Our installation crews join multilayer water pipe on building sites, often with no power and little room around the pipe. We need a hand-operated hydraulic press that crimps the steel sleeve of a fitting on to the pipe.

1. The first set of dies is for 25 mm pipe: U contour, three ribs closing to 24 mm, over a sleeve that measures 27 mm outside before pressing.
2. It must press with at least 50 kN. Pumping on after the joint is finished must not overload the tool.
3. One person works it by hand, with no more than 350 N at the middle of the pumping grip and no more than 40 full strokes a joint.
4. People lean on handles. The pumping handle and what it acts on must take 400 N at the bottom of the stroke without bending.
5. The pipe is often fixed at both ends, so the tool must go on and come off from the side. The head must turn at least one full turn relative to the handles.
6. No longer than 460 mm when closed, and no heavier than 3.5 kg ready for use.
7. It must work in any position, upside down included, without losing oil or drawing air.
8. The user must be able to let the pressure off by hand at any moment, and the dies must then part by themselves.
9. Dies must change by hand, without tools, because other pipe sizes will follow.
10. It must last 10,000 joints without a crack in any loaded part, on wet and dusty sites.
11. We expect to need 4,000 a year.

## Design

**Getting round a fixed pipe with few strokes**

1. *A hinged jaw closes the head.* An open C-shaped head is simpler, but the 27 mm sleeve must pass between its die faces. With 2 mm for play and stretch, the ram travels 29 mm. At the brief's limits, a hand gives 350 N over an arc of about 124 mm, or 43 J a stroke, and perhaps 35 J after friction. A single pump geared for 50 kN all the way then needs 50 × 29 / 35 = 41.4, so 42 strokes, which is too many. With a jaw that swings open 127 degrees, the dies start only 12.5 mm apart. The stroke is 14.4 mm, and play and stretch use most of the difference.

2. *One pump stage is enough.* A second, faster stage would save strokes but add a plunger and valves. The short stroke makes it unnecessary.

**Making the force**

3. *33 mm bore at 72 MPa.* This gives 855 mm² × 72 = 61.6 kN. At 40 MPa, even 50 kN needs a 40 mm bore and 18 ml of oil instead of 12.3 ml, and the collar, yoke and reservoir grow with it. The price of high pressure is backup rings behind the seals and ground bores. The pressurised part of the cylinder's side wall is thinnest, 4.85 mm, at the round relief behind the nose thread. Hoop stress there is about 286 MPa at the bore, and the mean axial stress is 61.6 kN / 577 mm² = 107 MPa. Together they make about 310 MPa, and tempered 42CrMo4 yields at 650 or more in this size. Beside the post's hole the floor is only 2.5 mm thick, and the stress there has still to be worked out.

4. *7 mm plunger with 9.5 mm of travel.* Each stroke delivers 38.5 × 9.5 = 366 mm³, which moves the ram 0.43 mm. The plunger needs 2.77 kN. Its pin is 17.7 mm from the pivot and the hand 221 mm, so the hand gives at most 222 N before friction. The plunger slides in one hardened barrel, and a slot in its head takes up the pin's arc.

5. *The relief valve has a small seat.* A cone closes a 1.2 mm hole, so its spring holds only 1.13 mm² × 72 = 81 N. On a 2.5 mm port it would have to hold 353 N. Seat, cone, spring and adjuster form a cartridge, which is set on a test pump before it is fitted.

6. *A knob releases the ram.* Its screw clamps a ball on a port between cylinder and reservoir, and one turn back frees it. A spring then returns the ram with an estimated 86 N, against about 48 N of drag and weight. For that reason the ram's O-ring is squeezed only about 15%.

7. *The oil is in a rubber bladder inside the handle.* A vented tank would leak or draw air when upside down. The bladder shrinks instead. Its main length, 132 mm with a bore of 14 to 16.5 mm, holds about 24 ml, twice what the ram takes.

**Carrying 60 kN round the dies**

8. *The jaw shares its load between hinge and latch.* Both pins are 34 mm from the ram's axis, so each carries about 31 kN. A 9.9 mm pin in double shear sees about 200 MPa. Bending governs: with the load spread evenly over lug and cheeks, it reaches about 1,100 MPa.

9. *The latch is a T-bar that drops behind two shoulders.* These lean 4 degrees, so that load at the middle of the neck passes through the latch pin. Square faces would give it a lever of about 2 mm to lift the head. A ramp on the jaw lifts the latch during closing, and a thumb on the tail frees it.

10. *The head turns on the thread that holds it.* A separate thrust bearing would add length and pieces. M45 × 1.5 gives 420 degrees for 1.75 mm of axial movement, and the body's whole thread stays engaged. Shear is about 61.6 kN / (π × 44 × 7.3 / 2) = 122 MPa. A dog-point screw in a groove at the nose's tip ends the turn.

11. *The dies slide in sideways under lips.* In the ram's holder a ball locks the die until a button is pushed. In the jaw a sprung ball holds it. The mouths flare to 27 mm, so the latch closes over sleeves of up to about 29 mm.

**Room for the hands**

12. *The lever is a bent steel channel.* The bend keeps about 34 mm between the middles of the grips at the bottom of the stroke, and 31 mm at their rear rims. The fixed handle is a 25 × 2 mm tube brazed into a threaded cup.

**Making it, at 4,000 a year**

- Yoke, jaw, latch (42CrMo4): forged, machined, hardened and nickel plated. Forging asks for one parting plane, 5 degrees of draft and rounded edges. Working faces are cut afterwards.
- Body (42CrMo4): turned, with straight passages drilled from outside faces or the cylinder, then ground in the bore.
- Ram (42CrMo4), plunger and barrel (16MnCr5): turned, hardened and ground, with lead-ins for seals.
- Dies (O1 tool steel): turned as a ring, milled to a half, hardened and ground.
- Die holder (42CrMo4): milled to one through profile, hardened and plated.
- Lever (S355): cut from 2.5 mm sheet, pressed and powder coated.
- Cup and tube (S235): turned and sawn, furnace brazed, then powder coated.
- Grips, bladder and plug: moulded nitrile rubber.
- Post, knob, die button and valve parts: turned from bar.
- Head pins and lever pins: cold headed, then hardened. Springs: coiled. Knob cover: stamped from polycarbonate film.
- Bought: balls, O-rings, backup rings, copper washers, clips, standard screws, dowel, strainer and ball plunger.

**Assembly**

1. Fit the outlet valve through the cylinder, then the inlet valve and relief cartridge from the rear.
2. Fit the release ball, its screw, the stop screw and the knob.
3. Join plunger, barrel and stop ring, and screw them in. Fit the lever's post and its dowel.
4. Insert ram and return spring, then screw on the yoke and fit the swivel screw.
5. Fit holder, first die, latch and jaw with its die.
6. Pin on the lever.
7. Fit the bladder, fill, bleed and plug it. Screw on the handle and push on the grips.

**Check against the brief**

1. *Contour and sleeve:* met. Ribs are 24 mm, and a 27 mm sleeve fits.
2. *Force and overload:* met, with 61.6 kN at the ram less a little drag, against 50. The relief valve opens at 72 MPa.
3. *Hand force:* to be tested. It is 222 N without friction, and I estimate 250 to 300 N with it. *Strokes:* to be counted. The full travel takes 34, or 35 with the head screwed right out, plus one or two to compress the oil. That is up to 37 of 40, and the loss in the pump's dead space has to be worked out and added.
4. *400 N on the lever:* not shown yet. The lever sees about 115 MPa away from its holes and 130 across the pump pin's, against 355, and the pins, worst placed, about 435 MPa in bending, against about 600. But the post pulls on its 4 mm dowel with 5.4 kN, or 214 MPa in double shear, and ISO 2338 pins are unhardened. A hardened ISO 8734 pin must replace it.
5. *Side entry and swivel:* met, with 420 degrees.
6. *Length:* met, about 417 mm against 460, with the lever fully down and the head screwed right out. *Mass:* estimated at about 3.1 kg, to be weighed.
7. *Any position:* met in principle by the sealed bladder. Bleeding is to be tested.
8. *Release:* to be tested. At the expected drag the ram goes home. With high friction, a thick O-ring and a weak spring together, the ram may rest about 2.3 mm short of home, and a 27 mm sleeve still goes in.
9. *Die change:* met. A fall on the tool's side can shift the jaw's die, and that stays open: the jaw needs a lock like the holder's instead of its simple detent.
10. *10,000 joints:* to be tested. I estimate local peaks near 1,050 MPa in the jaw, or 1,250 if the T-head bears high on its shoulders, against a yield of about 1,300, so life at these peaks, in the head pins and in the cylinder's floor has to be worked out, and sections thickened where it falls short. Then head and body need a pulse test. Corrosion and dust also need a test.
11. *Volume:* met by the processes above. Not costed.

One risk stays with the user for now: a latch held up by more than about 10 degrees is not drawn in. It must be seen to drop before pumping. A jaw that lets go under load can injure, so I count safe latching as missed. Before release the T-head and its shoulders must be reshaped so that a latch not fully down either pulls home or lets the jaw swing open before the force builds up. Their angles have to be worked out with friction at every height of the latch, and so does the stress they leave in the jaw, which has little to spare. The model doesn't have this change yet.

design.py (build123d, millimetres) builds the pieces and their assembly, and ends with product, the parts list, where each made piece names the folder of its shop programs. Its other words: bodies: what moves as one, the first standing still; joins: how the copies of a body hold; joints: a tree, each at 0 in the pose drawn; after: joints that move first; holds_by: the pair that keeps a setting, or hand, or load; flexible: thin and springy; stops: copies that meet at the end of a range; loops: pins that close a linkage; springs: their two ends; order: each copy with the way it comes from, and how far; show: about six seconds of the product at work; stands: false if it is held, hung or bolted down; along: threaded on before the wire is fixed; in_place: wound, tied or threaded where it sits; yearly: how many are made in a year; spec: the ratings, loads, sizes and flows of such a product. Part 1 of 2:

FILE: design.py
"""Hand hydraulic press for multilayer pipe fittings: 60 kN, 14 mm stroke, U 25 dies."""
from math import asin, cos, degrees, hypot, pi, radians, sin, sqrt, tan

from build123d import *


def polar(length, angle, start=(0, 0)):
    return start[0] + length * cos(radians(angle)), start[1] + length * sin(radians(angle))


def point(d):
    """Height of a 118 degree drill point."""
    return d / 2 / tan(radians(59))


# The tool's frame: x along the ram from the body's rear shoulder, z toward the lever, the knob at -y.
# Turned shapes are lists of (place on the axis, diameter[, corner radius]); grooves are (start, end, diameter).
AXIS_HEIGHT = 101.6
STROKE, DIES_MEET = 14.4, 12.5  # play and spring of the loaded head take up most of the difference
FORCE, PRESSURE = 60000, 720  # newtons, bar
DRAFT = 5
PLAY = 0.1

# Body
BODY_D, BORE = 46, 33
REAR, SPIGOT, SHOULDER, NOSE = -18, -10, 45.5, 65
FLOOR, FLOOR_R = 34, 2
THREAD_D, NOSE_D, THREAD_PITCH, NOSE_THREAD = 42, 45, 1.5, (49.2, 57.5)  # for cup and yoke
NOSE_COVE, COVE_R = (47.4, 42.7), 2  # the round relief of the loaded thread: place, diameter
SPIGOT_D, LIP_GROOVE, CUP_RELIEF = 35, (-16.8, -13.2, 32.4), (-3, 0, 39.5)
SWIVEL_GROOVE, NOSE_LIP_D = (NOSE_THREAD[1], 63.5, 39), 42  # ahead of thread and seal, where the wall bears no load
BODY_REAR = [(REAR, SPIGOT_D - 1), (REAR + 0.5, SPIGOT_D), (SPIGOT, SPIGOT_D), (SPIGOT, THREAD_D - 2.4), (SPIGOT + 1.2, THREAD_D), (0, THREAD_D), (0, BODY_D - 0.6), (0.3, BODY_D)]
BODY_FRONT = [(SHOULDER, BODY_D), (SHOULDER + 0.5, NOSE_D), (NOSE_THREAD[1] - 1, NOSE_D), (NOSE_THREAD[1], NOSE_D - 2), (NOSE_THREAD[1], NOSE_LIP_D), (NOSE - 0.5, NOSE_LIP_D), (NOSE, NOSE_LIP_D - 1)]
CYLINDER = [(FLOOR, BORE, FLOOR_R), (NOSE - 2, BORE), (NOSE, BORE + 1.4)]
FLAT, TOP_FLAT_D, SIDE_FLAT_D = 22, 18, 25  # seats of post and stop screw

# Valves and passages
VALVE_D, VALVE_PITCH, CHAMBER_D, PORT_D, SEAT_D, BALL_D = 8, 1, 7, 3, 2.5, 6
INLET_Z, OUTLET_Z, RELIEF_AT, RETURN_Y, RETURN_D = -9.5, -8, (10, 1.5), -8.2, 3.5
CONE_SEAT = BALL_D / 2 / sin(radians(59))  # from a drill point to the centre of the ball in it
CHECK_SPRING = (4, 0.25, 6)  # springs are (outside, wire, fitted length)
BALL_TO_SPRING = sqrt((BALL_D / 2) ** 2 - (CHECK_SPRING[0] / 2 - CHECK_SPRING[1]) ** 2)
WASHER_T, INLET_WASHER, RELIEF_WASHER, WASHER_RECESS = 1, (11.4, 8.2), (8.9, 5.2), (11.6, 0.6)  # copper washers DIN 7603, each centred by its recess
SEAT_SHANK, SEAT_HEAD, SEAT_AF, STRAINER_D, STRAINER_T = 10, 4.5, 12, 7, 1
LIP_TURNED, LIP_STAKED = (7.9, STRAINER_D + PLAY, 0.76), (7.9, 6.3, 0.4)  # over the strainer: outside, inside, height
INLET_HEAD = REAR + WASHER_RECESS[1] - WASHER_T
INLET_BALL = INLET_HEAD + SEAT_SHANK + sqrt(BALL_D**2 - PORT_D**2) / 2
INLET_TIP = INLET_BALL + BALL_TO_SPRING + CHECK_SPRING[2] + point(CHECK_SPRING[0])
OUTLET_TIP = 16
OUTLET_BALL = OUTLET_TIP + CONE_SEAT
OUTLET_SCREW = OUTLET_BALL + BALL_TO_SPRING + CHECK_SPRING[2]
SCREW_LENGTH, SCREW_KEY = 5.5, 3
RELIEF_FLOOR, RELIEF_TAP, RELIEF_MOUTH, RELIEF_PORT_D = 5, 3.5, (10.5, 10), 4.2
REAR_TAP, OUTLET_TAP = 11.5, 7.5
INLET_SEAT_SHAPE = [(-SEAT_HEAD, SEAT_AF - 0.4), (-SEAT_HEAD + 0.8, SEAT_AF + 2), (0, SEAT_AF + 2), (0, VALVE_D), (SEAT_SHANK - 0.8, VALVE_D), (SEAT_SHANK, VALVE_D - 1.6)]
INLET_SEAT_RELIEF = (0, 2, 6.6)
VALVE_SCREW = [(0, VALVE_D - 1.4), (0.7, VALVE_D), (SCREW_LENGTH - 0.7, VALVE_D), (SCREW_LENGTH, VALVE_D - 1.4)]

# Relief valve: a cartridge that is set on a test pump to lift at 81 N, 72 MPa, and then screwed in
SLEEVE_D, SLEEVE_LENGTH, SLEEVE_HEAD, SLEEVE_AF, SLEEVE_THREAD, SLEEVE_SEAT, SLEEVE_TAP, ORIFICE_D = 10, 28.5, 6, 11, (2, 13.5), 3, 8, 1.2
SLEEVE = [(0, SLEEVE_D - 1.7), (0.2, SLEEVE_D - 1.3), (SLEEVE_THREAD[0], SLEEVE_D - 1.3), (SLEEVE_THREAD[0] + 0.65, SLEEVE_D), (SLEEVE_LENGTH - SLEEVE_HEAD, SLEEVE_D, 0.5), (SLEEVE_LENGTH - SLEEVE_HEAD, SLEEVE_AF + 2), (SLEEVE_LENGTH - 0.8, SLEEVE_AF + 2), (SLEEVE_LENGTH, SLEEVE_AF - 0.4)]
RELIEF_SPRING, RELIEF_LIFT, CONE_HEAD, CONE_D = (6.3, 1.2, 13.5), 0.5, 1.8, 6.4
CONE = [(-7, 3), (-6.7, 3.6), (0, 3.6), (0, CONE_D), (CONE_HEAD, CONE_D), (CONE_HEAD + 4.9, CONE_D - 9.8 * tan(radians(30)))]
RELIEF_CONE = RELIEF_FLOOR - WASHER_T - SLEEVE_SEAT - (CONE_D - ORIFICE_D) / 2 / tan(radians(30)) - CONE_HEAD

# Release
KNOB_X, KNOB_D, KNOB_Y, KNOB_T, COVER_D, COVER_T = 24, 25, -26, 8, 20, 0.5
RELEASE_TIP, RELEASE_SEAL, RELEASE_SEAL_D, RELEASE_TAP = -1.7, -15, 10, -6.7
RELEASE_BALL = RELEASE_TIP - CONE_SEAT
RELEASE_NOSE = RELEASE_BALL - BALL_D / 2
STEM_D, STEM_FLAT, STEM_FLAT_LENGTH, STEM_START, STEM_END = 6, 2.3, 6.5, 12.8, 24.8
RELEASE_GROOVES, RELEASE_MOUTH = [(6, 7.5, 6.6), (8.5, 10.5, 7.6)], [(0, RELEASE_SEAL_D + 0.58), (0.5, RELEASE_SEAL_D)]
RELEASE_SCREW = [(0, VALVE_D - 1.4), (0.7, VALVE_D), (RELEASE_GROOVES[0][1], VALVE_D), (RELEASE_GROOVES[0][1], RELEASE_SEAL_D - PLAY), (STEM_START, RELEASE_SEAL_D - PLAY), (STEM_START, STEM_D - 0.04), (STEM_END - 0.4, STEM_D - 0.04), (STEM_END, STEM_D - 0.84)]
RELEASE_TURN = round(360 * (FLAT + RELEASE_NOSE - STEM_START) / VALVE_PITCH)
STOP_X, STOP_TAP, STOP_DEPTH = KNOB_X - 8, 7.1, 8.5
KNOB = [(0, KNOB_D - 1.6), (0.8, KNOB_D), (KNOB_T - 1, KNOB_D), (KNOB_T, KNOB_D - 2)]
KNOB_SCREW = 3.7

# Pump
PUMP_X, PUMP_D, PIN_Z, PIVOT = 10, 7, 35.5, (26.5, 42)
PUSH, LIFT = 2.5, 7  # the plunger's travel down and up from here
PUMP_FLOOR, PUMP_ROOM_D, GLAND_FLOOR, PILOT_D, PILOT_TOP, GLAND_TAP = -11.5, 8.5, 4.5, 12, 11.2, 12.7
PILOT_MOUTH = [(PILOT_TOP - 0.7, PILOT_D), (PILOT_TOP, PILOT_D + 0.8)]
SEAL_CORD, BACKUP_T, SEAL_GROOVE_W, SEAL_DEPTH = 1.5, 1.2, 3.2, 1.2  # both seals of the pump
GLAND_D, GLAND_LENGTH, GLAND_NOSE, GLAND_AF = 14, 19.3, 9.5, 12  # the pump's barrel: one bore guides the plunger from end to end
GLAND = [(0, PILOT_D - 0.8), (0.6, PILOT_D - 0.03), (GLAND_NOSE, PILOT_D - 0.03), (GLAND_NOSE + 1, GLAND_D), (GLAND_LENGTH - 0.3, GLAND_D), (GLAND_LENGTH, GLAND_D - 2)]
GLAND_GROOVE = (1.8, 1.8 + SEAL_GROOVE_W, PILOT_D - 2 * SEAL_DEPTH)
RING_WIRE, RING_Z = 0.8, GLAND_FLOOR - LIFT  # a snap ring DIN 7993 A7 stops the plunger on a cone under the gland
RING_SEAT = [(0, PUMP_D + sqrt(2) * RING_WIRE), (RING_WIRE / sqrt(2) - 0.1, PUMP_D + 0.2), (1.4, PUMP_D + 0.2), (1.6, PUMP_D)]
GLAND_MOUTH = [(GLAND_LENGTH - 1, PUMP_D), (GLAND_LENGTH, PUMP_D + 1.2)]
PLUNGER_HEAD_D, PLUNGER_TOP, PLUNGER_TIP, SLOT_ENDS = 17, 7.5, -40.5, (-1.5, 1.5)
PLUNGER_NECK = GLAND_FLOOR + GLAND_LENGTH + PUSH - PIN_Z
PLUNGER = [(PLUNGER_TIP, PUMP_D - 0.8), (PLUNGER_TIP + 0.8, PUMP_D - 0.02), (PLUNGER_NECK, PUMP_D - 0.02, 0.8), (PLUNGER_NECK, PLUNGER_HEAD_D), (PLUNGER_TOP - 1, PLUNGER_HEAD_D), (PLUNGER_TOP, PLUNGER_HEAD_D - 2)]
PLUNGER_GROOVE = (-26.2, -26.2 + SEAL_GROOVE_W, PUMP_D - 2 * SEAL_DEPTH)
POST_W, POST_T, POST_HOLE, POST_TOP, POST_D, POST_TOP_D = 15, 12, PIVOT[1] - FLAT, 7, 20, 11
SHANK_D, POST_SHANK, DOWEL_D, DOWEL_Z, DOWEL_LENGTH, DOWEL_SPOT = 10, 11.5, 4, 16, 24, (6, 13.5)  # a dowel across its plain shank squares the post and takes its pull
DOWEL_HOLE, SHANK_MOUTH = DOWEL_D - 0.02, [(FLAT - 0.6, SHANK_D), (FLAT, SHANK_D + 1.2)]
POST = [(-POST_SHANK, SHANK_D - 1), (-POST_SHANK + 0.5, SHANK_D - 0.02), (0, SHANK_D - 0.02, 0.6), (0, POST_D), (POST_HOLE + POST_TOP - 4.5, POST_D), (POST_HOLE + POST_TOP, POST_TOP_D)]
CRANK = hypot(PIVOT[0] - PUMP_X, PIVOT[1] - PIN_Z)
LEVER_DOWN, LEVER_UP = (degrees(asin((PIVOT[1] - PIN_Z) / CRANK) - asin((PIVOT[1] - PIN_Z - rise) / CRANK)) for rise in (-PUSH, LIFT))

# Lever and handle
TUBE_D, TUBE_WALL, TUBE_LENGTH = 25, 2, 210.5
SHEET, LEVER_W, LEVER_R, LEVER_PIN_D = 2.5, 18, 2.5, 7
GRIP_SLOPE, GRIP_LENGTH, GRIP_D, GRIP_NECK_D, GRIP_RIM, GRIP_END, GRIP_BULGES = 7, 102, 31, 28.8, 3, 3, 7
LEVER_NOSE, BACK_SLOPE, TANG_TOP, TANG_BOTTOM = (41, 51.7), 10.5, 11.8, -9.4
LEVER_SAG = polar(87.5, 180 - BACK_SLOPE, LEVER_NOSE)
LEVER_KNEE = polar(100, 158, LEVER_SAG)
LEVER_BACK = [polar(-4, 180 - BACK_SLOPE, LEVER_NOSE), (*LEVER_SAG, 190), (*LEVER_KNEE, 80), polar(100, 180 - GRIP_SLOPE, LEVER_KNEE)]
GRIP_MOUTH = polar(-3, 180 - GRIP_SLOPE, polar(-TANG_TOP, 90 - GRIP_SLOPE, LEVER_KNEE))
TANG_START = polar(TANG_BOTTOM, 90 - GRIP_SLOPE, polar(-0.5, 180 - GRIP_SLOPE, GRIP_MOUTH))
TANG_END = polar(GRIP_LENGTH - GRIP_END, 180 - GRIP_SLOPE, TANG_START)
LEVER_SIDE = [(41.5, 55), (38, 34.5, 2), (14.3, 25.7, 3), (-45, 45.3, 200), (-122, 76.8, 40), (*polar(-3, 90 - GRIP_SLOPE, polar(-1, 180 - GRIP_SLOPE, TANG_START)), 1), (*TANG_START, 1), (*TANG_END, 3), polar(26, 90 - GRIP_SLOPE, TANG_END), (-100, 130)]
LEVER_HOLES, LEVER_CLIP = [(0, 0), (PUMP_X - PIVOT[0], PIN_Z - PIVOT[1])], (6, 12, 0.7)  # E-clips DIN 6799: groove, outside, thickness
LEVER_PIN = [(-2.2, 4, 8), (-1.2, 9.5, 0.6), (0, 9.5), (0, LEVER_PIN_D - 0.15), (LEVER_W + 2.7, LEVER_PIN_D - 0.15), (LEVER_W + 3.1, LEVER_PIN_D - 0.9)]
LEVER_PIN_GROOVE = (LEVER_W + 0.7, LEVER_W + 1.5, LEVER_CLIP[0])
GRIP_RIM_D, GRIP_BORE = 32.5, [(0, TUBE_D + 0.6), (1.5, TUBE_D - 1.2), (GRIP_LENGTH - GRIP_END, TUBE_D - 1.6), (GRIP_LENGTH - GRIP_END, 3), (GRIP_LENGTH, 3)]
TANG_FIT = [(0, -0.3), (1.5, 0.4), (GRIP_LENGTH - GRIP_END, 0.7)]  # how much smaller than the channel the lever's grip is moulded, a side
CUP_D, CUP_END, CUP_NECK_D, CUP_NECK, CUP_WALL, CUP_THREAD, CUP_SEAL_D = 48, -32, 28, -40, 4, SPIGOT, 38.6
TUBE_START, CUP_SOCKET_D = -29.5, TUBE_D + 0.15  # a lap for brazing
CUP = [(CUP_NECK, CUP_NECK_D - 0.6), (CUP_NECK + 0.3, CUP_NECK_D), (CUP_END, CUP_NECK_D, 0.8), (CUP_END, CUP_D, 9), (-0.5, CUP_D), (0, CUP_D - 1)]
CUP_BORE = [(CUP_END + CUP_WALL, TUBE_D - 2 * TUBE_WALL), (CUP_END + CUP_WALL, CUP_SEAL_D, 5), (LIP_GROOVE[1], CUP_SEAL_D), (CUP_THREAD - 1.7, THREAD_D - 1.6), (-1, THREAD_D - 1.6), (0, THREAD_D + 0.4)]

# Oil bladder, with a bead that the cup squeezes 18% into the body's groove
BLADDER_END, BLADDER_SHOULDER, FILLER_D, BEAD_END, BEAD_BORE, BEAD_D = -170, -27.3, 7, LIP_GROOVE[1] - 0.6, LIP_GROOVE[2] - 0.8, CUP_SEAL_D + 0.6
BLADDER_BORE = [(BLADDER_END, FILLER_D), (BLADDER_END + 8, FILLER_D, 1), (BLADDER_END + 12, 14, 2), (BLADDER_SHOULDER + 1.5, 16.5, 2), (BLADDER_SHOULDER + 1.5, SPIGOT_D - 0.3, 3), (LIP_GROOVE[0], SPIGOT_D - 0.3), (LIP_GROOVE[0], BEAD_BORE), (BEAD_END, BEAD_BORE)]
BLADDER = [(BLADDER_END, FILLER_D + 4), (BLADDER_END + 7.5, FILLER_D + 4, 1), (BLADDER_END + 11, 17, 3), (BLADDER_SHOULDER, 19.5, 0.8), (BLADDER_SHOULDER, SPIGOT_D + 2.7, 4.5), (LIP_GROOVE[0] - 1.3, SPIGOT_D + 2.7), (LIP_GROOVE[0], BEAD_D), (BEAD_END, BEAD_D)]
FILLER_PLUG = [(-2.5, FILLER_D + 4, 0.6), (0, FILLER_D + 4), (0, FILLER_D + 0.8), (7, FILLER_D + 0.8), (8, FILLER_D - 0.6)]

# Ram
PISTON_T, PISTON_D, ROD_D, STOP_D, RAM_END, RAM_SPIGOT_D, RAM_SPIGOT = 12, BORE - 0.04, 20, 25, 83, 7, 7.5
SPRING_FLOOR, SPRING_POCKET_D = 76.5, 32
RAM_STOP = SPRING_FLOOR - STROKE
RETURN_SPRING = (31, 2.5, SPRING_FLOOR - FLOOR - PISTON_T)
RAM = [(FLOOR, BORE - 2 * FLOOR_R), (FLOOR + FLOOR_R, PISTON_D), (FLOOR + PISTON_T - 0.4, PISTON_D), (FLOOR + PISTON_T, PISTON_D - 0.8), (FLOOR + PISTON_T, STOP_D, 0.5), (RAM_STOP, STOP_D), (RAM_STOP, ROD_D - PLAY, 0.5), (RAM_END - 0.5, ROD_D - PLAY), (RAM_END, ROD_D - PLAY - 1),
       (RAM_END, RAM_SPIGOT_D - PLAY), (RAM_END + RAM_SPIGOT - 0.4, RAM_SPIGOT_D - PLAY), (RAM_END + RAM_SPIGOT, RAM_SPIGOT_D - 0.9)]
RAM_GROOVE, RAM_RECESS, RAM_BACKUP_T, HOLDER_SCREW = (FLOOR + 3.5, FLOOR + 9, 27.9), (24, 1.5), 1.5, RAM_END + 4.7
RAM_NECK = (HOLDER_SCREW - 1.55, HOLDER_SCREW + 1.55, 5.4)

# Dies: three-rib U contour for 25 mm pipe, turned as a ring and milled to a half
DIE_D, DIE_W, DIE_RIB_D, DIE_X = 42, 26, 24, 115.5
DIE_MOUTH, DIE_FLARE, DIE_LEAD = 27, 30, (2.5, 0.7)  # the flared mouth takes the unpressed sleeve; the ends taper to find their seat
DIE_RELIEFS, DIE_FLANK, DIE_GROOVE = [(-8.7, -2.8, 26.6), (2.8, 8.7, 26.6)], 1.3, (-1.9, 1.9, 39.6)
DIE = [(-DIE_W / 2, DIE_D - 1), (-DIE_W / 2 + 0.5, DIE_D), (DIE_W / 2 - 0.5, DIE_D), (DIE_W / 2, DIE_D - 1)]
DIE_BORE = [(-DIE_W / 2, DIE_RIB_D + 1), (-DIE_W / 2 + 0.5, DIE_RIB_D), (DIE_W / 2 - 0.5, DIE_RIB_D), (DIE_W / 2, DIE_RIB_D + 1)]
NOTCH_Z, NOTCH_X, NOTCH_ANGLE, DIE_H, SEAT_R, HORN, CUTTER_R = 18.5, 2.2, 30, 39.8, DIE_D / 2 + 0.03, 1, 3.1

# Holder, about its die's centre
HOLDER_T, HOLDER_H, HOLDER_R, BUTTON_AT, BUTTON_ANGLE = 22, 45, 7.5, 27.7, 212
HOLDER_BACK = RAM_END - DIE_X
HOLDER_SIDE = [(-HORN, HOLDER_H / 2, 2.5), (HOLDER_BACK, HOLDER_H / 2, HOLDER_R), (HOLDER_BACK, -HOLDER_H / 2, HOLDER_R), (-HORN, -HOLDER_H / 2, 2.5)]
HOLDER_SOCKET, HOLDER_TAP_TOP, HOLDER_ACCESS_D = RAM_SPIGOT + 0.3, 11.5, 3.5
BUTTON_D, BUTTON_PROUD, BUTTON_PUSH, BUTTON_TAIL_D, BUTTON_FLOOR = 7, 3.5, 3.2, 3, HOLDER_T / 2 - 1.5
BUTTON_NECK, BUTTON_CONE = (-6.2, -2.8, 2.6), -0.5  # a cone of 25 degrees leads the ball from the neck on to the land
DIE_BALL_D, DIE_BALL_AT, DIE_BALL_LIP = 5, 22.8, 4.7
DIE_BALL_TIP = DIE_BALL_AT - sqrt(DIE_BALL_D**2 - DIE_BALL_LIP**2) / 2 - point(DIE_BALL_LIP) - 0.2
BUTTON_LAND_D, BUTTON_CLIP = 2 * (BUTTON_AT - DIE_BALL_AT) - DIE_BALL_D - 0.04, (2.3, 6, 0.6)
BUTTON_SPRING = (4.8, 0.5, BUTTON_FLOOR - 1.2)
BUTTON = [(-HOLDER_T / 2 - BUTTON_PROUD, BUTTON_D - 0.9), (-HOLDER_T / 2 - BUTTON_PROUD + 0.4, BUTTON_D - PLAY), (BUTTON_NECK[0], BUTTON_D - PLAY), (BUTTON_NECK[0], BUTTON_NECK[2]), BUTTON_NECK[1:], (BUTTON_CONE, BUTTON_LAND_D), (1.2, BUTTON_LAND_D), (1.2, 3.6), (BUTTON_FLOOR - BUTTON_PUSH, 3.6), (BUTTON_FLOOR - BUTTON_PUSH, BUTTON_TAIL_D - PLAY), (HOLDER_T / 2 + 1.8, BUTTON_TAIL_D - PLAY), (HOLDER_T / 2 + 2, BUTTON_TAIL_D - 0.5)]
BUTTON_GROOVE = (HOLDER_T / 2, HOLDER_T / 2 + BUTTON_CLIP[2] + 0.1, BUTTON_CLIP[0])

# Yoke
COLLAR, COLLAR_D, THROAT, GAP, THROAT_R = 43.5, 54, 82.5, 45.4, 7
ARM_T, FORK, EYE_R, HEAD_PIN_D = 27, 11, 12, 10
HINGE, LATCH_PIN = (121, -34), (96.5, 34)
ARM_SLOPE, COLLAR_SHAPE = 43, [(COLLAR - 4, COLLAR_D), (68, COLLAR_D, 22), (82, 24)]
ARM_BOTTOM, EYE_BLEND = HINGE[1] - 3, 6
ARM_BACK, ARM_ROOT, WEB, BLOCK_BLEND = polar(EYE_R, 90 + ARM_SLOPE, LATCH_PIN), (55, 22), THROAT + 9, 4  # the web is milled back to the throat
YOKE_SIDE = [(ARM_ROOT[0], -ARM_ROOT[1]), (80, ARM_BOTTOM, 12), (HINGE[0], ARM_BOTTOM), (HINGE[0], HINGE[1] + EYE_R), (WEB, HINGE[1] + EYE_R, 4),
             (WEB, LATCH_PIN[1] - EYE_R, 4), (LATCH_PIN[0], LATCH_PIN[1] - EYE_R), ARM_BACK, (*polar(-17, ARM_SLOPE, ARM_BACK), 32), ARM_ROOT]

BLOCK = [(0, 21), (-9.5, 20), (-19.5, 12.5, 3), (-19.5, -12.5, 3), (-9.5, -20), (0, -21)]
YOKE_THREAD = (SHOULDER + 1.3, 59.5)  # it runs out without a groove

YOKE_BORE = [(COLLAR, BODY_D + 1), (COLLAR + 0.3, BODY_D + 0.4), (SHOULDER + 0.6, BODY_D + 0.4), (SHOULDER + 2.1, NOSE_D - 1.6), (NOSE, NOSE_D - 1.6, 1.2), (NOSE, SPRING_POCKET_D), (SPRING_FLOOR, SPRING_POCKET_D)]
ROD_GUIDE = [(SPRING_FLOOR, ROD_D + 1.2), (SPRING_FLOOR + 0.6, ROD_D), (THROAT + 1, ROD_D)]  # the ram's front bearing
SWIVEL, SWIVEL_D, DOG_D, DOG_LENGTH, DOG_GAP = 420, 5, 3.5, 1.25, 0.25  # a set screw ISO 4028 M5 ends the turn
SWIVEL_SCREW = SWIVEL_GROOVE[1] - THREAD_PITCH * SWIVEL / 360 - DOG_D / 2
HEEL, LEDGE, LATCH_SPRING_X, LATCH_SPRING, SPRING_HOLE_D = -10.5, -3.5, -13.8, (4.4, 0.6, 15), 4.8  # from the latch pin
YOKE_THROAT = [(135, -GAP / 2), (THROAT, -GAP / 2, THROAT_R), (THROAT, GAP / 2, THROAT_R), (135, GAP / 2)]
JAW_FORK = [(140, FORK / 2), (HINGE[0] - 18.5, FORK / 2, 5), (HINGE[0] - 18.5, -FORK / 2, 5), (140, -FORK / 2)]  # across the arm, with a round end
LATCH_FORK = [(LATCH_PIN[0] + HEEL, LATCH_PIN[1] - 14), (LATCH_PIN[0] + HEEL, LATCH_PIN[1] + LEDGE), (LATCH_PIN[0] - 26, LATCH_PIN[1] + LEDGE)]
CIRCLIP_D, CIRCLIP_T = 9.6, 1  # circlip DIN 471
HEAD_PIN = [(-3.3, 14, 1), (-0.3, 14), (-0.3, HEAD_PIN_D - PLAY, 0.5), (ARM_T + 3.1, HEAD_PIN_D - PLAY), (ARM_T + 3.5, HEAD_PIN_D - 0.9)]
HEAD_PIN_GROOVE = (ARM_T + 0.8, ARM_T + 0.9 + CIRCLIP_T, CIRCLIP_D)

# Latch, about its pin
LUG_T, NECK_T, TEE_T, LUG_END, TEE_FACE, CHIN, NECK_R, LATCH_OPEN = FORK - 0.3, 9, 19, 12, 31, 4.1, 2, 25
UNDERCUT = 4  # the T-head's shoulders lean, square to the line from the pin through the middle of the neck
LEAN = Pos(TEE_FACE, 0, 0) * Rot(0, UNDERCUT, 0)
LATCH_SIDE = [(34, -9, 2), (34, 5, 2), (LUG_END + 2, 7.2, 6), (LUG_END - 2, 10.3, 6), (-13, 17, 30), (-25.3, 18.2, 2), (-25.8, 13.6, 2), (-17.5, 11.5, 6), (-17.3, CHIN - 1.2, 2), (HEEL - 1.5, CHIN - 1.2, 2), (HEEL - 1.5, -7, 2), (-3.5, -10.7, 9), (LUG_END - 1, -10.7, 3), (LUG_END + 2.5, -7.5, 4)]
LATCH_TEE = [(TEE_FACE - 1.8, -9.2, 3.4), (36, -9.2, 4), (41.3, -5.2, 2.5), (41.7, 4.8, 3), (TEE_FACE - 1.2, 5.5, 2.5)]
LATCH_HEEL = [(HEEL, -10), (HEEL, CHIN, 3), (-19, CHIN)]
LATCH_SEAT = CHIN + 1.5

# Jaw, about its hinge, shut
JAW_T, HOOK_T, JAW_OPEN, JAW_OVER, RECESS_R = 18, 33, 127, 0.9, 15  # it shuts by turning through JAW_OPEN, and lets the latch drop JAW_OVER further on
JAW_SEAT = (DIE_X + DIES_MEET - HINGE[0], -HINGE[1])
JAW_LUG_R, JAW_CROWN, HOOK_END, HOOK_TOP, HOOK_STEP = 11, 50, -5.5, 73, 25
HOOK_FACE, JAW_HORN = JAW_SEAT[1] + HOLDER_H / 2 + 0.5, JAW_SEAT[0] + HORN
JAW_OUTSIDE = [(0, -JAW_LUG_R), (JAW_CROWN, -JAW_LUG_R, 42.5), (JAW_CROWN, HOOK_TOP, 40.5), (HOOK_END, HOOK_TOP, 4), (HOOK_END, HOOK_FACE - 1.5, 3)]
LUG_TOP, LIP_X, HOLLOW_X, HOLLOW_Z = polar(JAW_LUG_R, 100), JAW_HORN - 1.2, JAW_SEAT[0] + 19, (JAW_SEAT[1] + 17, JAW_SEAT[1] - 17)  # as forged
JAW_INSIDE = [(2.5, HOOK_FACE - 1.5, 3), (LIP_X, HOLLOW_Z[0], 3), *[(HOLLOW_X, z, 16.5) for z in HOLLOW_Z], (LIP_X, HOLLOW_Z[1], 3), (*polar(5.5, 10, LUG_TOP), 3), LUG_TOP]
STEP_ANGLE, JAW_STEP = 10, [(-9, -20), (-9, -HOOK_T / 2), (-5, -HOOK_T / 2, 3), (0, -JAW_T / 2, 3), (60, -JAW_T / 2), (60, -20)]
JAW_MOUTH = [(HOOK_END - 2, HOOK_FACE), (JAW_HORN, HOOK_FACE, CUTTER_R), (JAW_HORN, JAW_LUG_R - 0.2, CUTTER_R), (HOOK_END - 2, JAW_LUG_R - 0.2)]
CATCH = Pos(LATCH_PIN[0] - HINGE[0] - 0.05, 0, LATCH_PIN[1] - HINGE[1]) * LEAN  # the shoulders that the T-head hooks behind; its pocket is given from here
POCKET_FLOOR, POCKET_W, POCKET_END, POCKET_R, POCKET_FOOT_R, CATCH_TOP, CATCH_LAND, RAMP_ANGLE = -9.4, 23.6, 12.5, 3.1, 2, 4.6, 2.5, 51
POCKET = [(-18, NECK_T / 2 + 0.4), (0, NECK_T / 2 + 0.4, NECK_R - 0.3), (0, POCKET_W / 2, POCKET_R), (POCKET_END, POCKET_W / 2, POCKET_R)]
POCKET += [(x, -y, *r) for x, y, *r in POCKET[::-1]]
RAMP_W = TEE_T + 1.5
RAMP = [polar(-18, RAMP_ANGLE, (-CATCH_LAND, CATCH_TOP)), polar(4, RAMP_ANGLE, (-CATCH_LAND, CATCH_TOP)), (-25, 12)]  # it lifts the latch as the jaw shuts
DETENT_D, DETENT_LENGTH, DETENT_COLLAR, DETENT_BALL_D, DETENT_ANGLE, DETENT_SUNK = 6, 7, (6.5, 1), 5, -50, 0.3  # its ball rides on the edges of the groove
DETENT = [(x, 0, z) for x, z in (polar(SEAT_R + DETENT_SUNK, DETENT_ANGLE, JAW_SEAT), polar(1, DETENT_ANGLE))]
DETENT_BALL = DIE_D / 2 + sqrt(DETENT_BALL_D**2 / 4 - DIE_GROOVE[1] ** 2) - SEAT_R - DETENT_SUNK
DETENT_HOLES = [(d + 0.2, depth - point(0.2)) for d, depth in (DETENT_COLLAR, (DETENT_D, DETENT_LENGTH))]


def outline(points):
    """A face through (u, v) or (u, v, corner radius)."""
    with BuildSketch() as sketch:
        Polygon(*[p[:2] for p in points], align=None)
        for u, v, *radius in points:
            if radius:
                fillet(sketch.vertices().sort_by_distance((u, v, 0))[0], radius[0])
    return sketch.face()


def turned(shape, axis=Axis.Z):
    """The solid of revolution under a turned shape."""
    points = [(shape[0][0], 0), *[(at, d / 2, *r) for at, d, *r in shape], (shape[-1][0], 0)]
    return Solid.revolve(Plane((0, 0, 0), axis.direction, (0, 1, 0)) * outline(points), 360, axis)


def groove(start, end, d, axis=Axis.Z):
    return turned([(start, 60), (end, 60)], axis) - turned([(start, d), (end, d)], axis)


def facing(origin, way):
    return Location(Plane(origin, z_dir=way))


def drilled(mouth, way, d, depth, cone=False):
    """The room that a drill leaves: with a cone, depth reaches to its point."""
    return facing(mouth, way) * turned([(0, d), (depth - point(d), d), (depth, 0)] if cone else [(0, d), (depth, d)])


def through(side, thickness):
    """A side view (x, z) drawn out evenly across y."""
    return Solid.extrude(Plane.XZ.offset(thickness / 2) * side, (0, thickness, 0))


def forged(side, thickness, edge):
    """The front half of a forged plate, with draft from the parting plane and a rounded edge."""
    with BuildPart() as half:
        extrude(Plane.XZ * side, thickness / 2, dir=(0, -1, 0))
        draft(half.faces().filter_by(lambda f: abs(f.normal_at().Y) < 0.5), Plane.XZ, DRAFT)
        fillet(half.edges().group_by(Axis.Y)[0], edge)
    return half.part


def notched(face, root, half_width):
    """The dovetail that the ends of a die and its seat are trimmed to."""
    side = [(face, half_width), (root, half_width), polar(30, 180 - NOTCH_ANGLE, (root, half_width))]
    return outline(side + [(x, -y) for x, y in side[::-1]])


def die_seat():
    """The room for a die that opens toward +x, with lips that hook into its notches."""
    with BuildSketch() as seat:
        Circle(SEAT_R)
        add(notched(5, -NOTCH_X, NOTCH_Z + 0.18), mode=Mode.INTERSECT)
        fillet([v for v in seat.vertices() if abs(v.Y) > NOTCH_Z + 1], CUTTER_R)
    return seat.face()


def make_body():
    with BuildPart() as body:
        add(turned(BODY_REAR + BODY_FRONT, Axis.X))
        with BuildSketch(Plane.XY.offset(FLAT)):
            SlotCenterPoint((0, 0), (PIVOT[0] + 1.5, 0), TOP_FLAT_D)
        extrude(amount=2, mode=Mode.SUBTRACT)
        up, side = (0, 0, -1), (0, 1, 0)
        for cut in (
            *[groove(*g, Axis.X) for g in (LIP_GROOVE, CUP_RELIEF, SWIVEL_GROOVE)],
            facing((NOSE_COVE[0], 0, 0), (1, 0, 0)) * Solid.make_torus(NOSE_COVE[1] / 2 + COVE_R, COVE_R),
            turned(CYLINDER, Axis.X),
            # Pump and post
            drilled((PUMP_X, 0, FLAT), up, GLAND_D, FLAT - GLAND_TAP),
            drilled((PUMP_X, 0, FLAT), up, GLAND_D - 1, FLAT - PILOT_TOP),
            Pos(PUMP_X, 0, 0) * turned([(GLAND_FLOOR, PILOT_D), *PILOT_MOUTH]),
            drilled((PUMP_X, 0, FLAT), up, PUMP_ROOM_D, FLAT - PUMP_FLOOR + point(PUMP_ROOM_D), True),
            drilled((PIVOT[0], 0, FLAT), up, SHANK_D, POST_SHANK + 1 + point(SHANK_D), True),
            Pos(PIVOT[0], 0, 0) * turned(SHANK_MOUTH),
            drilled((PIVOT[0], DOWEL_SPOT[1], DOWEL_Z), side, DOWEL_SPOT[0], 10),
            drilled((PIVOT[0], DOWEL_SPOT[1], DOWEL_Z), (0, -1, 0), DOWEL_HOLE, DOWEL_LENGTH + 1 + point(DOWEL_D), True),
            # Inlet and outlet
            drilled((REAR, 0, INLET_Z), (1, 0, 0), *WASHER_RECESS),
            drilled((REAR, 0, INLET_Z), (1, 0, 0), VALVE_D, REAR_TAP),
            drilled((REAR, 0, INLET_Z), (1, 0, 0), CHAMBER_D, INLET_TIP - REAR, True),
            drilled((REAR, 0, INLET_Z), (1, 0, 0), PORT_D, PUMP_X - REAR),
            drilled((FLOOR, 0, OUTLET_Z), (-1, 0, 0), SEAT_D, FLOOR - PUMP_X),
            drilled((FLOOR, 0, OUTLET_Z), (-1, 0, 0), VALVE_D, OUTLET_TAP),
            drilled((FLOOR, 0, OUTLET_Z), (-1, 0, 0), CHAMBER_D, FLOOR - OUTLET_TIP, True),
            # Relief
            drilled((REAR, *RELIEF_AT), (1, 0, 0), *RELIEF_MOUTH),
            drilled((REAR, *RELIEF_AT), (1, 0, 0), SLEEVE_D, RELIEF_TAP - REAR),
            drilled((REAR, *RELIEF_AT), (1, 0, 0), SLEEVE_D - 1, RELIEF_FLOOR - REAR),
            drilled((REAR, *RELIEF_AT), (1, 0, 0), RELIEF_PORT_D, FLOOR - REAR),
            # Release and return
            drilled((KNOB_X, -FLAT, 0), (0, -1, 0), SIDE_FLAT_D, 2),
            drilled((KNOB_X, -FLAT, 0), side, RELEASE_SEAL_D, FLAT + RELEASE_SEAL),
            drilled((KNOB_X, -FLAT, 0), side, VALVE_D, FLAT + RELEASE_TAP),
            drilled((KNOB_X, -FLAT, 0), side, CHAMBER_D, FLAT + RELEASE_TIP, True),
            drilled((KNOB_X, -FLAT, 0), side, SEAT_D, FLAT + SEAT_D, True),
            facing((KNOB_X, -FLAT, 0), side) * turned(RELEASE_MOUTH),
            drilled((FLOOR, 0, 0), (-1, 0, 0), SEAT_D, FLOOR - KNOB_X),
            drilled((REAR, RETURN_Y, 0), (1, 0, 0), RETURN_D, KNOB_X - 1 - REAR),
            drilled((STOP_X, -FLAT, 0), side, 4, STOP_TAP),
            drilled((STOP_X, -FLAT, 0), side, 3.3, STOP_DEPTH + point(3.3), True),
        ):
            add(cut, mode=Mode.SUBTRACT)
    return body.part


def make_ram():
    with BuildPart() as ram:
        add(turned(RAM, Axis.X))
        add([groove(*RAM_GROOVE, Axis.X), groove(*RAM_NECK, Axis.X), drilled((FLOOR, 0, 0), (1, 0, 0), *RAM_RECESS)], mode=Mode.SUBTRACT)
    return ram.part


def yoke_forging():
    lean = tan(radians(DRAFT))
    with BuildSketch() as side:
        add(outline(YOKE_SIDE))
        with Locations(HINGE, LATCH_PIN):
            Circle(EYE_R)
        fillet(side.vertices().sort_by_distance((HINGE[0] - EYE_R, ARM_BOTTOM, 0))[0], EYE_BLEND)
    collar, arms = turned(COLLAR_SHAPE, Axis.X).split(Plane.XZ), forged(side.face(), ARM_T, 2)
    with BuildPart() as forging:
        add([collar, arms])
        fillet([e for e in new_edges(collar, arms, combined=forging.part) if e.bounding_box().min.Y < -0.1], 8)
        add(Solid.extrude(Plane.YZ.offset(NOSE) * outline(BLOCK), (30, 0, 0)).split(Plane((THROAT + 3, 0, 0), z_dir=(-1, lean, 0))))
        fillet([e for e in forging.edges(Select.NEW) if e.bounding_box().min.Y < -0.1], BLOCK_BLEND)
        split(bisect_by=Plane((COLLAR - 3.5, 0, 0), z_dir=(1, lean, 0)))
        mirror(about=Plane.XZ)
    return forging.part


def make_yoke():
    with BuildPart() as yoke:
        add(yoke_forging())
        split(bisect_by=Plane.YZ.offset(COLLAR))
        for cut in (
            turned(YOKE_BORE, Axis.X),
            turned([(x, NOSE_D) for x in YOKE_THREAD], Axis.X),
            turned(ROD_GUIDE, Axis.X),
            through(outline(YOKE_THROAT), 50),
            Solid.extrude(outline(JAW_FORK), (0, 0, HINGE[1] - EYE_R - 1)),
            through(outline(LATCH_FORK + [(LATCH_FORK[2][0], 50), (115, 50), (115, LATCH_FORK[0][1])]), FORK),
            *[drilled((x, -ARM_T, z), (0, 1, 0), HEAD_PIN_D, 2 * ARM_T) for x, z in (HINGE, LATCH_PIN)],
            drilled((LATCH_PIN[0] + LATCH_SPRING_X, 0, LATCH_PIN[1] + LATCH_SEAT), (0, 0, -1), SPRING_HOLE_D, LATCH_SPRING[2] + point(LATCH_SPRING[0]), True),
            drilled((SWIVEL_SCREW, COLLAR_D / 2 + 1, 0), (0, -1, 0), SWIVEL_D, 10),
        ):
            add(cut, mode=Mode.SUBTRACT)
    return yoke.part


def jaw_forging():
    with BuildSketch() as side:
        add(outline(JAW_OUTSIDE + JAW_INSIDE))
        Circle(JAW_LUG_R)
    with BuildPart() as forging:
        extrude(Plane.XZ * side.face(), HOOK_T / 2, dir=(0, -1, 0))
        draft(forging.faces().filter_by(lambda f: abs(f.normal_at().Y) < 0.5), Plane.XZ, DRAFT)
        extrude(Pos(HOOK_STEP, 0, JAW_SEAT[1]) * Rot(0, STEP_ANGLE, 0) * outline(JAW_STEP), 60, both=True, mode=Mode.SUBTRACT)
        with Locations((0, -JAW_T / 2, JAW_SEAT[1])):
            Box(120, 10, 60, align=(Align.CENTER, Align.MAX, Align.MAX), mode=Mode.SUBTRACT)
        flanks = [f for f in forging.faces() if abs(f.normal_at().Y) < 0.2]
        fillet([e for f in flanks for e in f.edges() if e.bounding_box().max.Y < -1], 1.5)
        mirror(about=Plane.XZ)
    return forging.part


def make_jaw():
    with BuildPart() as pocket:
        extrude(Pos(0, 0, POCKET_FLOOR) * outline(POCKET), 20, dir=(0, 0, 1))
        fillet(pocket.edges().group_by(Axis.Z)[0].filter_by(lambda e: e.bounding_box().max.X > POCKET[0][0] + 1), POCKET_FOOT_R)
        add(through(outline(RAMP), RAMP_W))
    with BuildPart() as jaw:
        add(jaw_forging())
        for cut in (
            through(Pos(JAW_SEAT) * Rot(0, 0, 180) * die_seat(), 40),
            through(outline(JAW_MOUTH), 40),
            drilled((0, -JAW_T, 0), (0, 1, 0), HEAD_PIN_D, 2 * JAW_T),
            *[drilled((0, y * LUG_T / 2, 0), (0, y, 0), 2 * RECESS_R, 10) for y in (-1, 1)],
            CATCH * pocket.part,
            *[facing(*DETENT) * drilled((0, 0, -2), (0, 0, 1), d, 2 + depth + point(d), True) for d, depth in DETENT_HOLES],
        ):
            add(cut, mode=Mode.SUBTRACT)
    return jaw.part


def latch_forging():
    with BuildPart() as forging:
        add([forged(outline(LATCH_SIDE), LUG_T + 2, 1.2), forged(outline(LATCH_TEE), TEE_T, 1.5)])
        mirror(about=Plane.XZ)
    return forging.part


def make_latch():
    with BuildPart() as latch:
        add(latch_forging())
        lug = outline([(-30, LUG_T / 2), (LUG_END + NECK_R, LUG_T / 2), (LUG_END + NECK_R, 12), (-30, 12)])
        neck = outline([(LUG_END, NECK_T / 2, NECK_R), (LUG_END + 13, NECK_T / 2), (LUG_END + 13, 12), (LUG_END, 12)])
        shoulder = LEAN * outline([(-12, NECK_T / 2), (0, NECK_T / 2, NECK_R), (0, 12), (-12, 12)])
        for cheek in (lug, neck, shoulder):
            extrude([cheek, cheek.mirror(Plane.XZ)], 25, both=True, mode=Mode.SUBTRACT)
        add(through(outline(LATCH_HEEL + [(LATCH_HEEL[2][0], LATCH_HEEL[0][1])]), 20), mode=Mode.SUBTRACT)
        add(drilled((0, -LUG_T, 0), (0, 1, 0), HEAD_PIN_D, 2 * LUG_T), mode=Mode.SUBTRACT)
        add(drilled((LATCH_SPRING_X, 0, LATCH_SEAT - 10), (0, 0, 1), SPRING_HOLE_D, 10 + point(LATCH_SPRING[0]), True), mode=Mode.SUBTRACT)
    return latch.part


def make_holder():
    x, z = polar(1, BUTTON_ANGLE)
    with BuildPart() as holder:
        add(through(outline(HOLDER_SIDE), HOLDER_T))
        for cut in (
            through(die_seat(), HOLDER_T),
            drilled((HOLDER_BACK, 0, 0), (1, 0, 0), RAM_SPIGOT_D, HOLDER_SOCKET),
            drilled((HOLDER_SCREW - DIE_X, 0, 0), (0, 0, 1), 3, HOLDER_H),
            drilled((HOLDER_SCREW - DIE_X, 0, HOLDER_TAP_TOP), (0, 0, 1), HOLDER_ACCESS_D, HOLDER_H),
            drilled((x * BUTTON_AT, BUTTON_FLOOR, z * BUTTON_AT), (0, -1, 0), BUTTON_D, HOLDER_T),
            drilled((x * BUTTON_AT, 0, z * BUTTON_AT), (0, 1, 0), BUTTON_TAIL_D, HOLDER_T),
            drilled((x * 40, 0, z * 40), (-x, 0, -z), DIE_BALL_D + 0.2, 40 - DIE_BALL_TIP, True),
            drilled((x * 40, 0, z * 40), (-x, 0, -z), DIE_BALL_LIP, 25),
        ):
            add(cut, mode=Mode.SUBTRACT)
    return holder.part

def make_die():
    ends = [(side * (DIE_W / 2 - along), less) for side in (-1, 1) for along, less in ((0, DIE_LEAD[1]), (DIE_LEAD[0], 0))]
    flare = polar(6, 180 + DIE_FLARE, (0, DIE_MOUTH / 2))
    with BuildPart() as die:
        add(turned(DIE))
        for cut in (turned(DIE_BORE), groove(*DIE_GROOVE), *[turned([(a - DIE_FLANK, DIE_RIB_D), (a, d), (b, d), (b + DIE_FLANK, DIE_RIB_D)]) for a, b, d in DIE_RELIEFS]):
            add(cut, mode=Mode.SUBTRACT)
        add(Solid.make_loft([Pos(0, 0, z) * notched(0, -NOTCH_X, NOTCH_Z - less).outer_wire() for z, less in sorted(ends)], ruled=True), mode=Mode.INTERSECT)
        extrude(outline([(0, DIE_MOUTH / 2), flare, (flare[0], -flare[1]), (0, -DIE_MOUTH / 2)]), DIE_W, both=True, mode=Mode.SUBTRACT)
        Box(DIE_D, DIE_H, DIE_W, mode=Mode.INTERSECT)
    return die.part


def make_button():
    with BuildPart() as button:
        add(turned(BUTTON))
        add(groove(*BUTTON_GROOVE), mode=Mode.SUBTRACT)
    return button.part


def make_pin(shape, clip_groove):
    with BuildPart() as pin:
        add(turned(shape))
        add(groove(*clip_groove), mode=Mode.SUBTRACT)
    return pin.part


def make_head_pin():
    return make_pin(HEAD_PIN, HEAD_PIN_GROOVE)


def make_lever_pin():
    return make_pin(LEVER_PIN, LEVER_PIN_GROOVE)


def along_lever(section):
    """A section (across, up from the lever's back) swept along the back, about the pivot."""
    with BuildLine(Plane.XZ) as back:
        FilletPolyline([(p[0] - PIVOT[0], p[1] - PIVOT[1]) for p in LEVER_BACK], radius=[p[2] for p in LEVER_BACK[1:-1]])
    path = back.wire()
    return Solid.sweep(Plane(path @ 0, (0, -1, 0), path % 0) * section, path)


def channel(inset, depth):
    half, radius = LEVER_W / 2 - inset, LEVER_R + SHEET - inset
    return outline([(-half, -depth), (half, -depth), (half, -inset, radius), (-half, -inset, radius)])


def make_lever():
    with BuildPart() as lever:
        add(along_lever(channel(0, 40) - channel(SHEET, 41)))
        add(through(Pos(-PIVOT[0], -PIVOT[1]) * outline(LEVER_SIDE), 30), mode=Mode.INTERSECT)
        with Locations(Plane.XZ), Locations(*LEVER_HOLES):
            Cylinder(LEVER_PIN_D / 2, 30, mode=Mode.SUBTRACT)
    return lever.part


def make_post():
    with BuildPart() as post:
        add(turned(POST))
        Box(POST_W, POST_T, 100, mode=Mode.INTERSECT)
        add(drilled((0, -POST_T, DOWEL_Z - FLAT), (0, 1, 0), DOWEL_D, 2 * POST_T), mode=Mode.SUBTRACT)
        add(drilled((0, -POST_T, POST_HOLE), (0, 1, 0), LEVER_PIN_D, 2 * POST_T), mode=Mode.SUBTRACT)
    return post.part


def make_plunger():
    with BuildPart() as plunger:
        add(turned(PLUNGER))
        Box(20, POST_T, 100, mode=Mode.INTERSECT)
        add(groove(*PLUNGER_GROOVE), mode=Mode.SUBTRACT)
        with Locations((0, 0, RING_Z - PIN_Z)):
            Torus(PUMP_D / 2 + 0.1, RING_WIRE / 2 + 0.1, mode=Mode.SUBTRACT)
        with BuildSketch(Plane.XZ):
            SlotCenterPoint((sum(SLOT_ENDS) / 2, 0), (SLOT_ENDS[1], 0), LEVER_PIN_D + PLAY)
        extrude(amount=POST_T, both=True, mode=Mode.SUBTRACT)
    return plunger.part


def make_gland():
    with BuildPart() as gland:
        add(turned(GLAND))
        add([turned(RING_SEAT + GLAND_MOUTH), groove(*GLAND_GROOVE)], mode=Mode.SUBTRACT)
        with BuildSketch(Plane.XY.offset(FLAT - GLAND_FLOOR)):
            Circle(GLAND_D)
            RegularPolygon(GLAND_AF / 2, 6, major_radius=False, mode=Mode.SUBTRACT)
        extrude(amount=GLAND_LENGTH, mode=Mode.SUBTRACT)
    return gland.part


def make_inlet_seat(lip=LIP_STAKED):
    with BuildPart() as seat:
        add(turned(INLET_SEAT_SHAPE))
        with BuildSketch():
            RegularPolygon(SEAT_AF / 2, 6, major_radius=False)
        extrude(amount=SEAT_SHANK, both=True, mode=Mode.INTERSECT)
        add([groove(*INLET_SEAT_RELIEF), drilled((0, 0, -SEAT_HEAD), (0, 0, 1), LIP_TURNED[1], STRAINER_T)], mode=Mode.SUBTRACT)
        Hole(PORT_D / 2)
        add(Pos(0, 0, -SEAT_HEAD - lip[2]) * ring(*lip))
    return seat.part


def make_valve_screw():
    with BuildPart() as screw:
        add(turned(VALVE_SCREW))
        with BuildSketch():
            RegularPolygon(SCREW_KEY / 2, 6, major_radius=False)
        extrude(amount=SCREW_LENGTH, mode=Mode.SUBTRACT)
    return screw.part


def make_relief_sleeve():
    with BuildPart() as sleeve:
        add(turned(SLEEVE))
        with BuildSketch():
            RegularPolygon(SLEEVE_AF / 2, 6, major_radius=False)
        extrude(amount=SLEEVE_LENGTH, mode=Mode.INTERSECT)
        for d, depth in ((VALVE_D, SLEEVE_TAP), (CHAMBER_D, SLEEVE_LENGTH - SLEEVE_SEAT), (ORIFICE_D, SLEEVE_LENGTH)):
            add(drilled((0, 0, SLEEVE_LENGTH), (0, 0, -1), d, depth), mode=Mode.SUBTRACT)
    return sleeve.part


def make_relief_cone():
    with BuildPart() as cone:
        add(turned(CONE))
    return cone.part


def make_release_screw():
    with BuildPart() as screw:
        add(turned(RELEASE_SCREW))
        add([groove(*g) for g in RELEASE_GROOVES], mode=Mode.SUBTRACT)
        with Locations((STEM_FLAT, 0, STEM_END)):
            Box(2, STEM_D, STEM_FLAT_LENGTH, align=(Align.MIN, Align.CENTER, Align.MAX), mode=Mode.SUBTRACT)
    return screw.part


def make_knob():
    with BuildPart() as knob:
        add(turned(KNOB))  # its rim is knurled
        Hole(STEM_D / 2)
        add(drilled((0, 0, KNOB_T), (0, 0, -1), COVER_D, COVER_T), mode=Mode.SUBTRACT)
        add(drilled((0, 0, KNOB_SCREW), (1, 0, 0), 4, KNOB_D), mode=Mode.SUBTRACT)
    return knob.part


def make_knob_cover():
    with BuildPart() as cover:
        with BuildSketch():
            Circle(COVER_D / 2 - 0.15)
        extrude(amount=COVER_T)
    return cover.part


def make_cup():
    with BuildPart() as cup:
        add(turned(CUP, Axis.X))
        for cut in (turned(CUP_BORE, Axis.X), turned([(CUP_THREAD, THREAD_D), (0, THREAD_D)], Axis.X), drilled((CUP_NECK, 0, 0), (1, 0, 0), TUBE_D - 2 * TUBE_WALL, 20), drilled((TUBE_START, 0, 0), (-1, 0, 0), CUP_SOCKET_D, 15)):
            add(cut, mode=Mode.SUBTRACT)
    return cup.part


def make_tube():
    with BuildPart() as tube:
        with BuildSketch():
            Circle(TUBE_D / 2)
            Circle(TUBE_D / 2 - TUBE_WALL, mode=Mode.SUBTRACT)
        extrude(amount=TUBE_LENGTH)
    return tube.part


def grip_outside():
    rim, neck = 2 * GRIP_RIM, GRIP_NECK_D / 2
    pitch = (GRIP_LENGTH - 2 * rim - 1) / GRIP_BULGES
    with BuildPart() as outside:
        with BuildSketch(Plane.XZ):
            with BuildLine():
                Polyline((neck - 1, 0), (0, 0), (0, GRIP_LENGTH), (neck - 1, GRIP_LENGTH))
                for end, start in ((0, rim + 0.5), (GRIP_LENGTH, GRIP_LENGTH - rim - 0.5)):
                    ThreePointArc((neck - 1, end), (GRIP_RIM_D / 2, (end + start) / 2), (neck, start))
                for z in (rim + 0.5 + k * pitch for k in range(GRIP_BULGES)):
                    ThreePointArc((neck, z), (GRIP_D / 2, z + pitch / 2), (neck, z + pitch))
            make_face()
        revolve(axis=Axis.Z)
    return outside.part


def make_grip():
    with BuildPart() as grip:
        add(grip_outside())
        add(turned(GRIP_BORE), mode=Mode.SUBTRACT)
    return grip.part


def tang_room():
    """The hollow of the lever's grip, shaped like the channel, and its vent."""
    def section(z, less):
        half, top, bottom, radius = LEVER_W / 2 - less, TANG_TOP - less, TANG_BOTTOM + less, LEVER_R + SHEET - less
        return Pos(0, 0, z) * outline([(bottom, -half, 1), (top, -half, radius), (top, half, radius), (bottom, half, 1)]).outer_wire()

    return Solid.make_loft([section(*fit) for fit in [(-20, TANG_FIT[0][1]), *TANG_FIT]], ruled=True) + turned([GRIP_BORE[-2], (GRIP_LENGTH + 15, GRIP_BORE[-1][1])])


def make_lever_grip():
    with BuildPart() as grip:
        add(grip_outside())
        add(tang_room(), mode=Mode.SUBTRACT)
    return grip.part


def make_bladder():
    with BuildPart() as bladder:
        add(turned(BLADDER, Axis.X))
        add(turned(BLADDER_BORE, Axis.X), mode=Mode.SUBTRACT)
    return bladder.part


def make_filler_plug():
    with BuildPart() as plug:
        add(turned(FILLER_PLUG))
    return plug.part


def ring(outside, inside, length):
    with BuildPart() as part:
        Cylinder(outside / 2, length, align=(Align.CENTER, Align.CENTER, Align.MIN))
        Hole(inside / 2)
    return part.part


def make_split_ring(outside, inside, length):
    with BuildPart() as part:
        add(ring(outside, inside, length))
        with Locations(Pos(outside / 2, 0, length / 2) * Rot(45, 0, 0)):
            Box(2 * (outside - inside), 0.1, 4, mode=Mode.SUBTRACT)
    return part.part


def make_spring(outside, wire, length):
    return ring(outside, outside - 2 * wire, length)


def make_o_ring(bore, cord):
    return Torus((bore + cord) / 2, cord / 2)


def make_screw(d, length, head_d, head_h):
    return turned([(-length, 0.77 * d), (-length + 0.12 * d, d), (0, d), (0, head_d), (0.3 * head_h, head_d), (head_h, 0.55 * head_d)])


def make_stop_ring():
    with BuildPart() as part:
        Torus(PUMP_D / 2, RING_WIRE / 2)
        Box(PUMP_D, 1, 2, align=(Align.MIN, Align.CENTER, Align.CENTER), mode=Mode.SUBTRACT)
    return part.part


def make_set_screw(d, length, tip_d, dog=0):
    with BuildPart() as screw:
        add(turned([(-length, tip_d)] * (dog > 0) + [(dog - length, tip_d), (dog - length + (d - tip_d) / 2, d), (0, d)]))
        with BuildSketch():
            RegularPolygon(d / 4, 6, major_radius=False)
        extrude(amount=-2.3, mode=Mode.SUBTRACT)
    return screw.part


def make_e_clip(groove_d, outside, thickness):
    with BuildPart() as clip:
        add(ring(outside, groove_d, thickness))
        with Locations((outside / 2, 0)):
            Box(outside, 0.8 * groove_d, 3, mode=Mode.SUBTRACT)
    return clip.part


def make_circlip():
    with BuildPart() as clip:
        with BuildSketch():
            with Locations((0.3, 0)):
                Circle(CIRCLIP_D / 2 + 1.5)
            with Locations(*[polar(6.3, angle) for angle in (-24, 24)]):
                Circle(1.7)
                Circle(0.75, mode=Mode.SUBTRACT)
            Circle(CIRCLIP_D / 2, mode=Mode.SUBTRACT)
            with Locations((6, 0)):
                Rectangle(6, 2, mode=Mode.SUBTRACT)
        extrude(amount=CIRCLIP_T)
    return clip.part
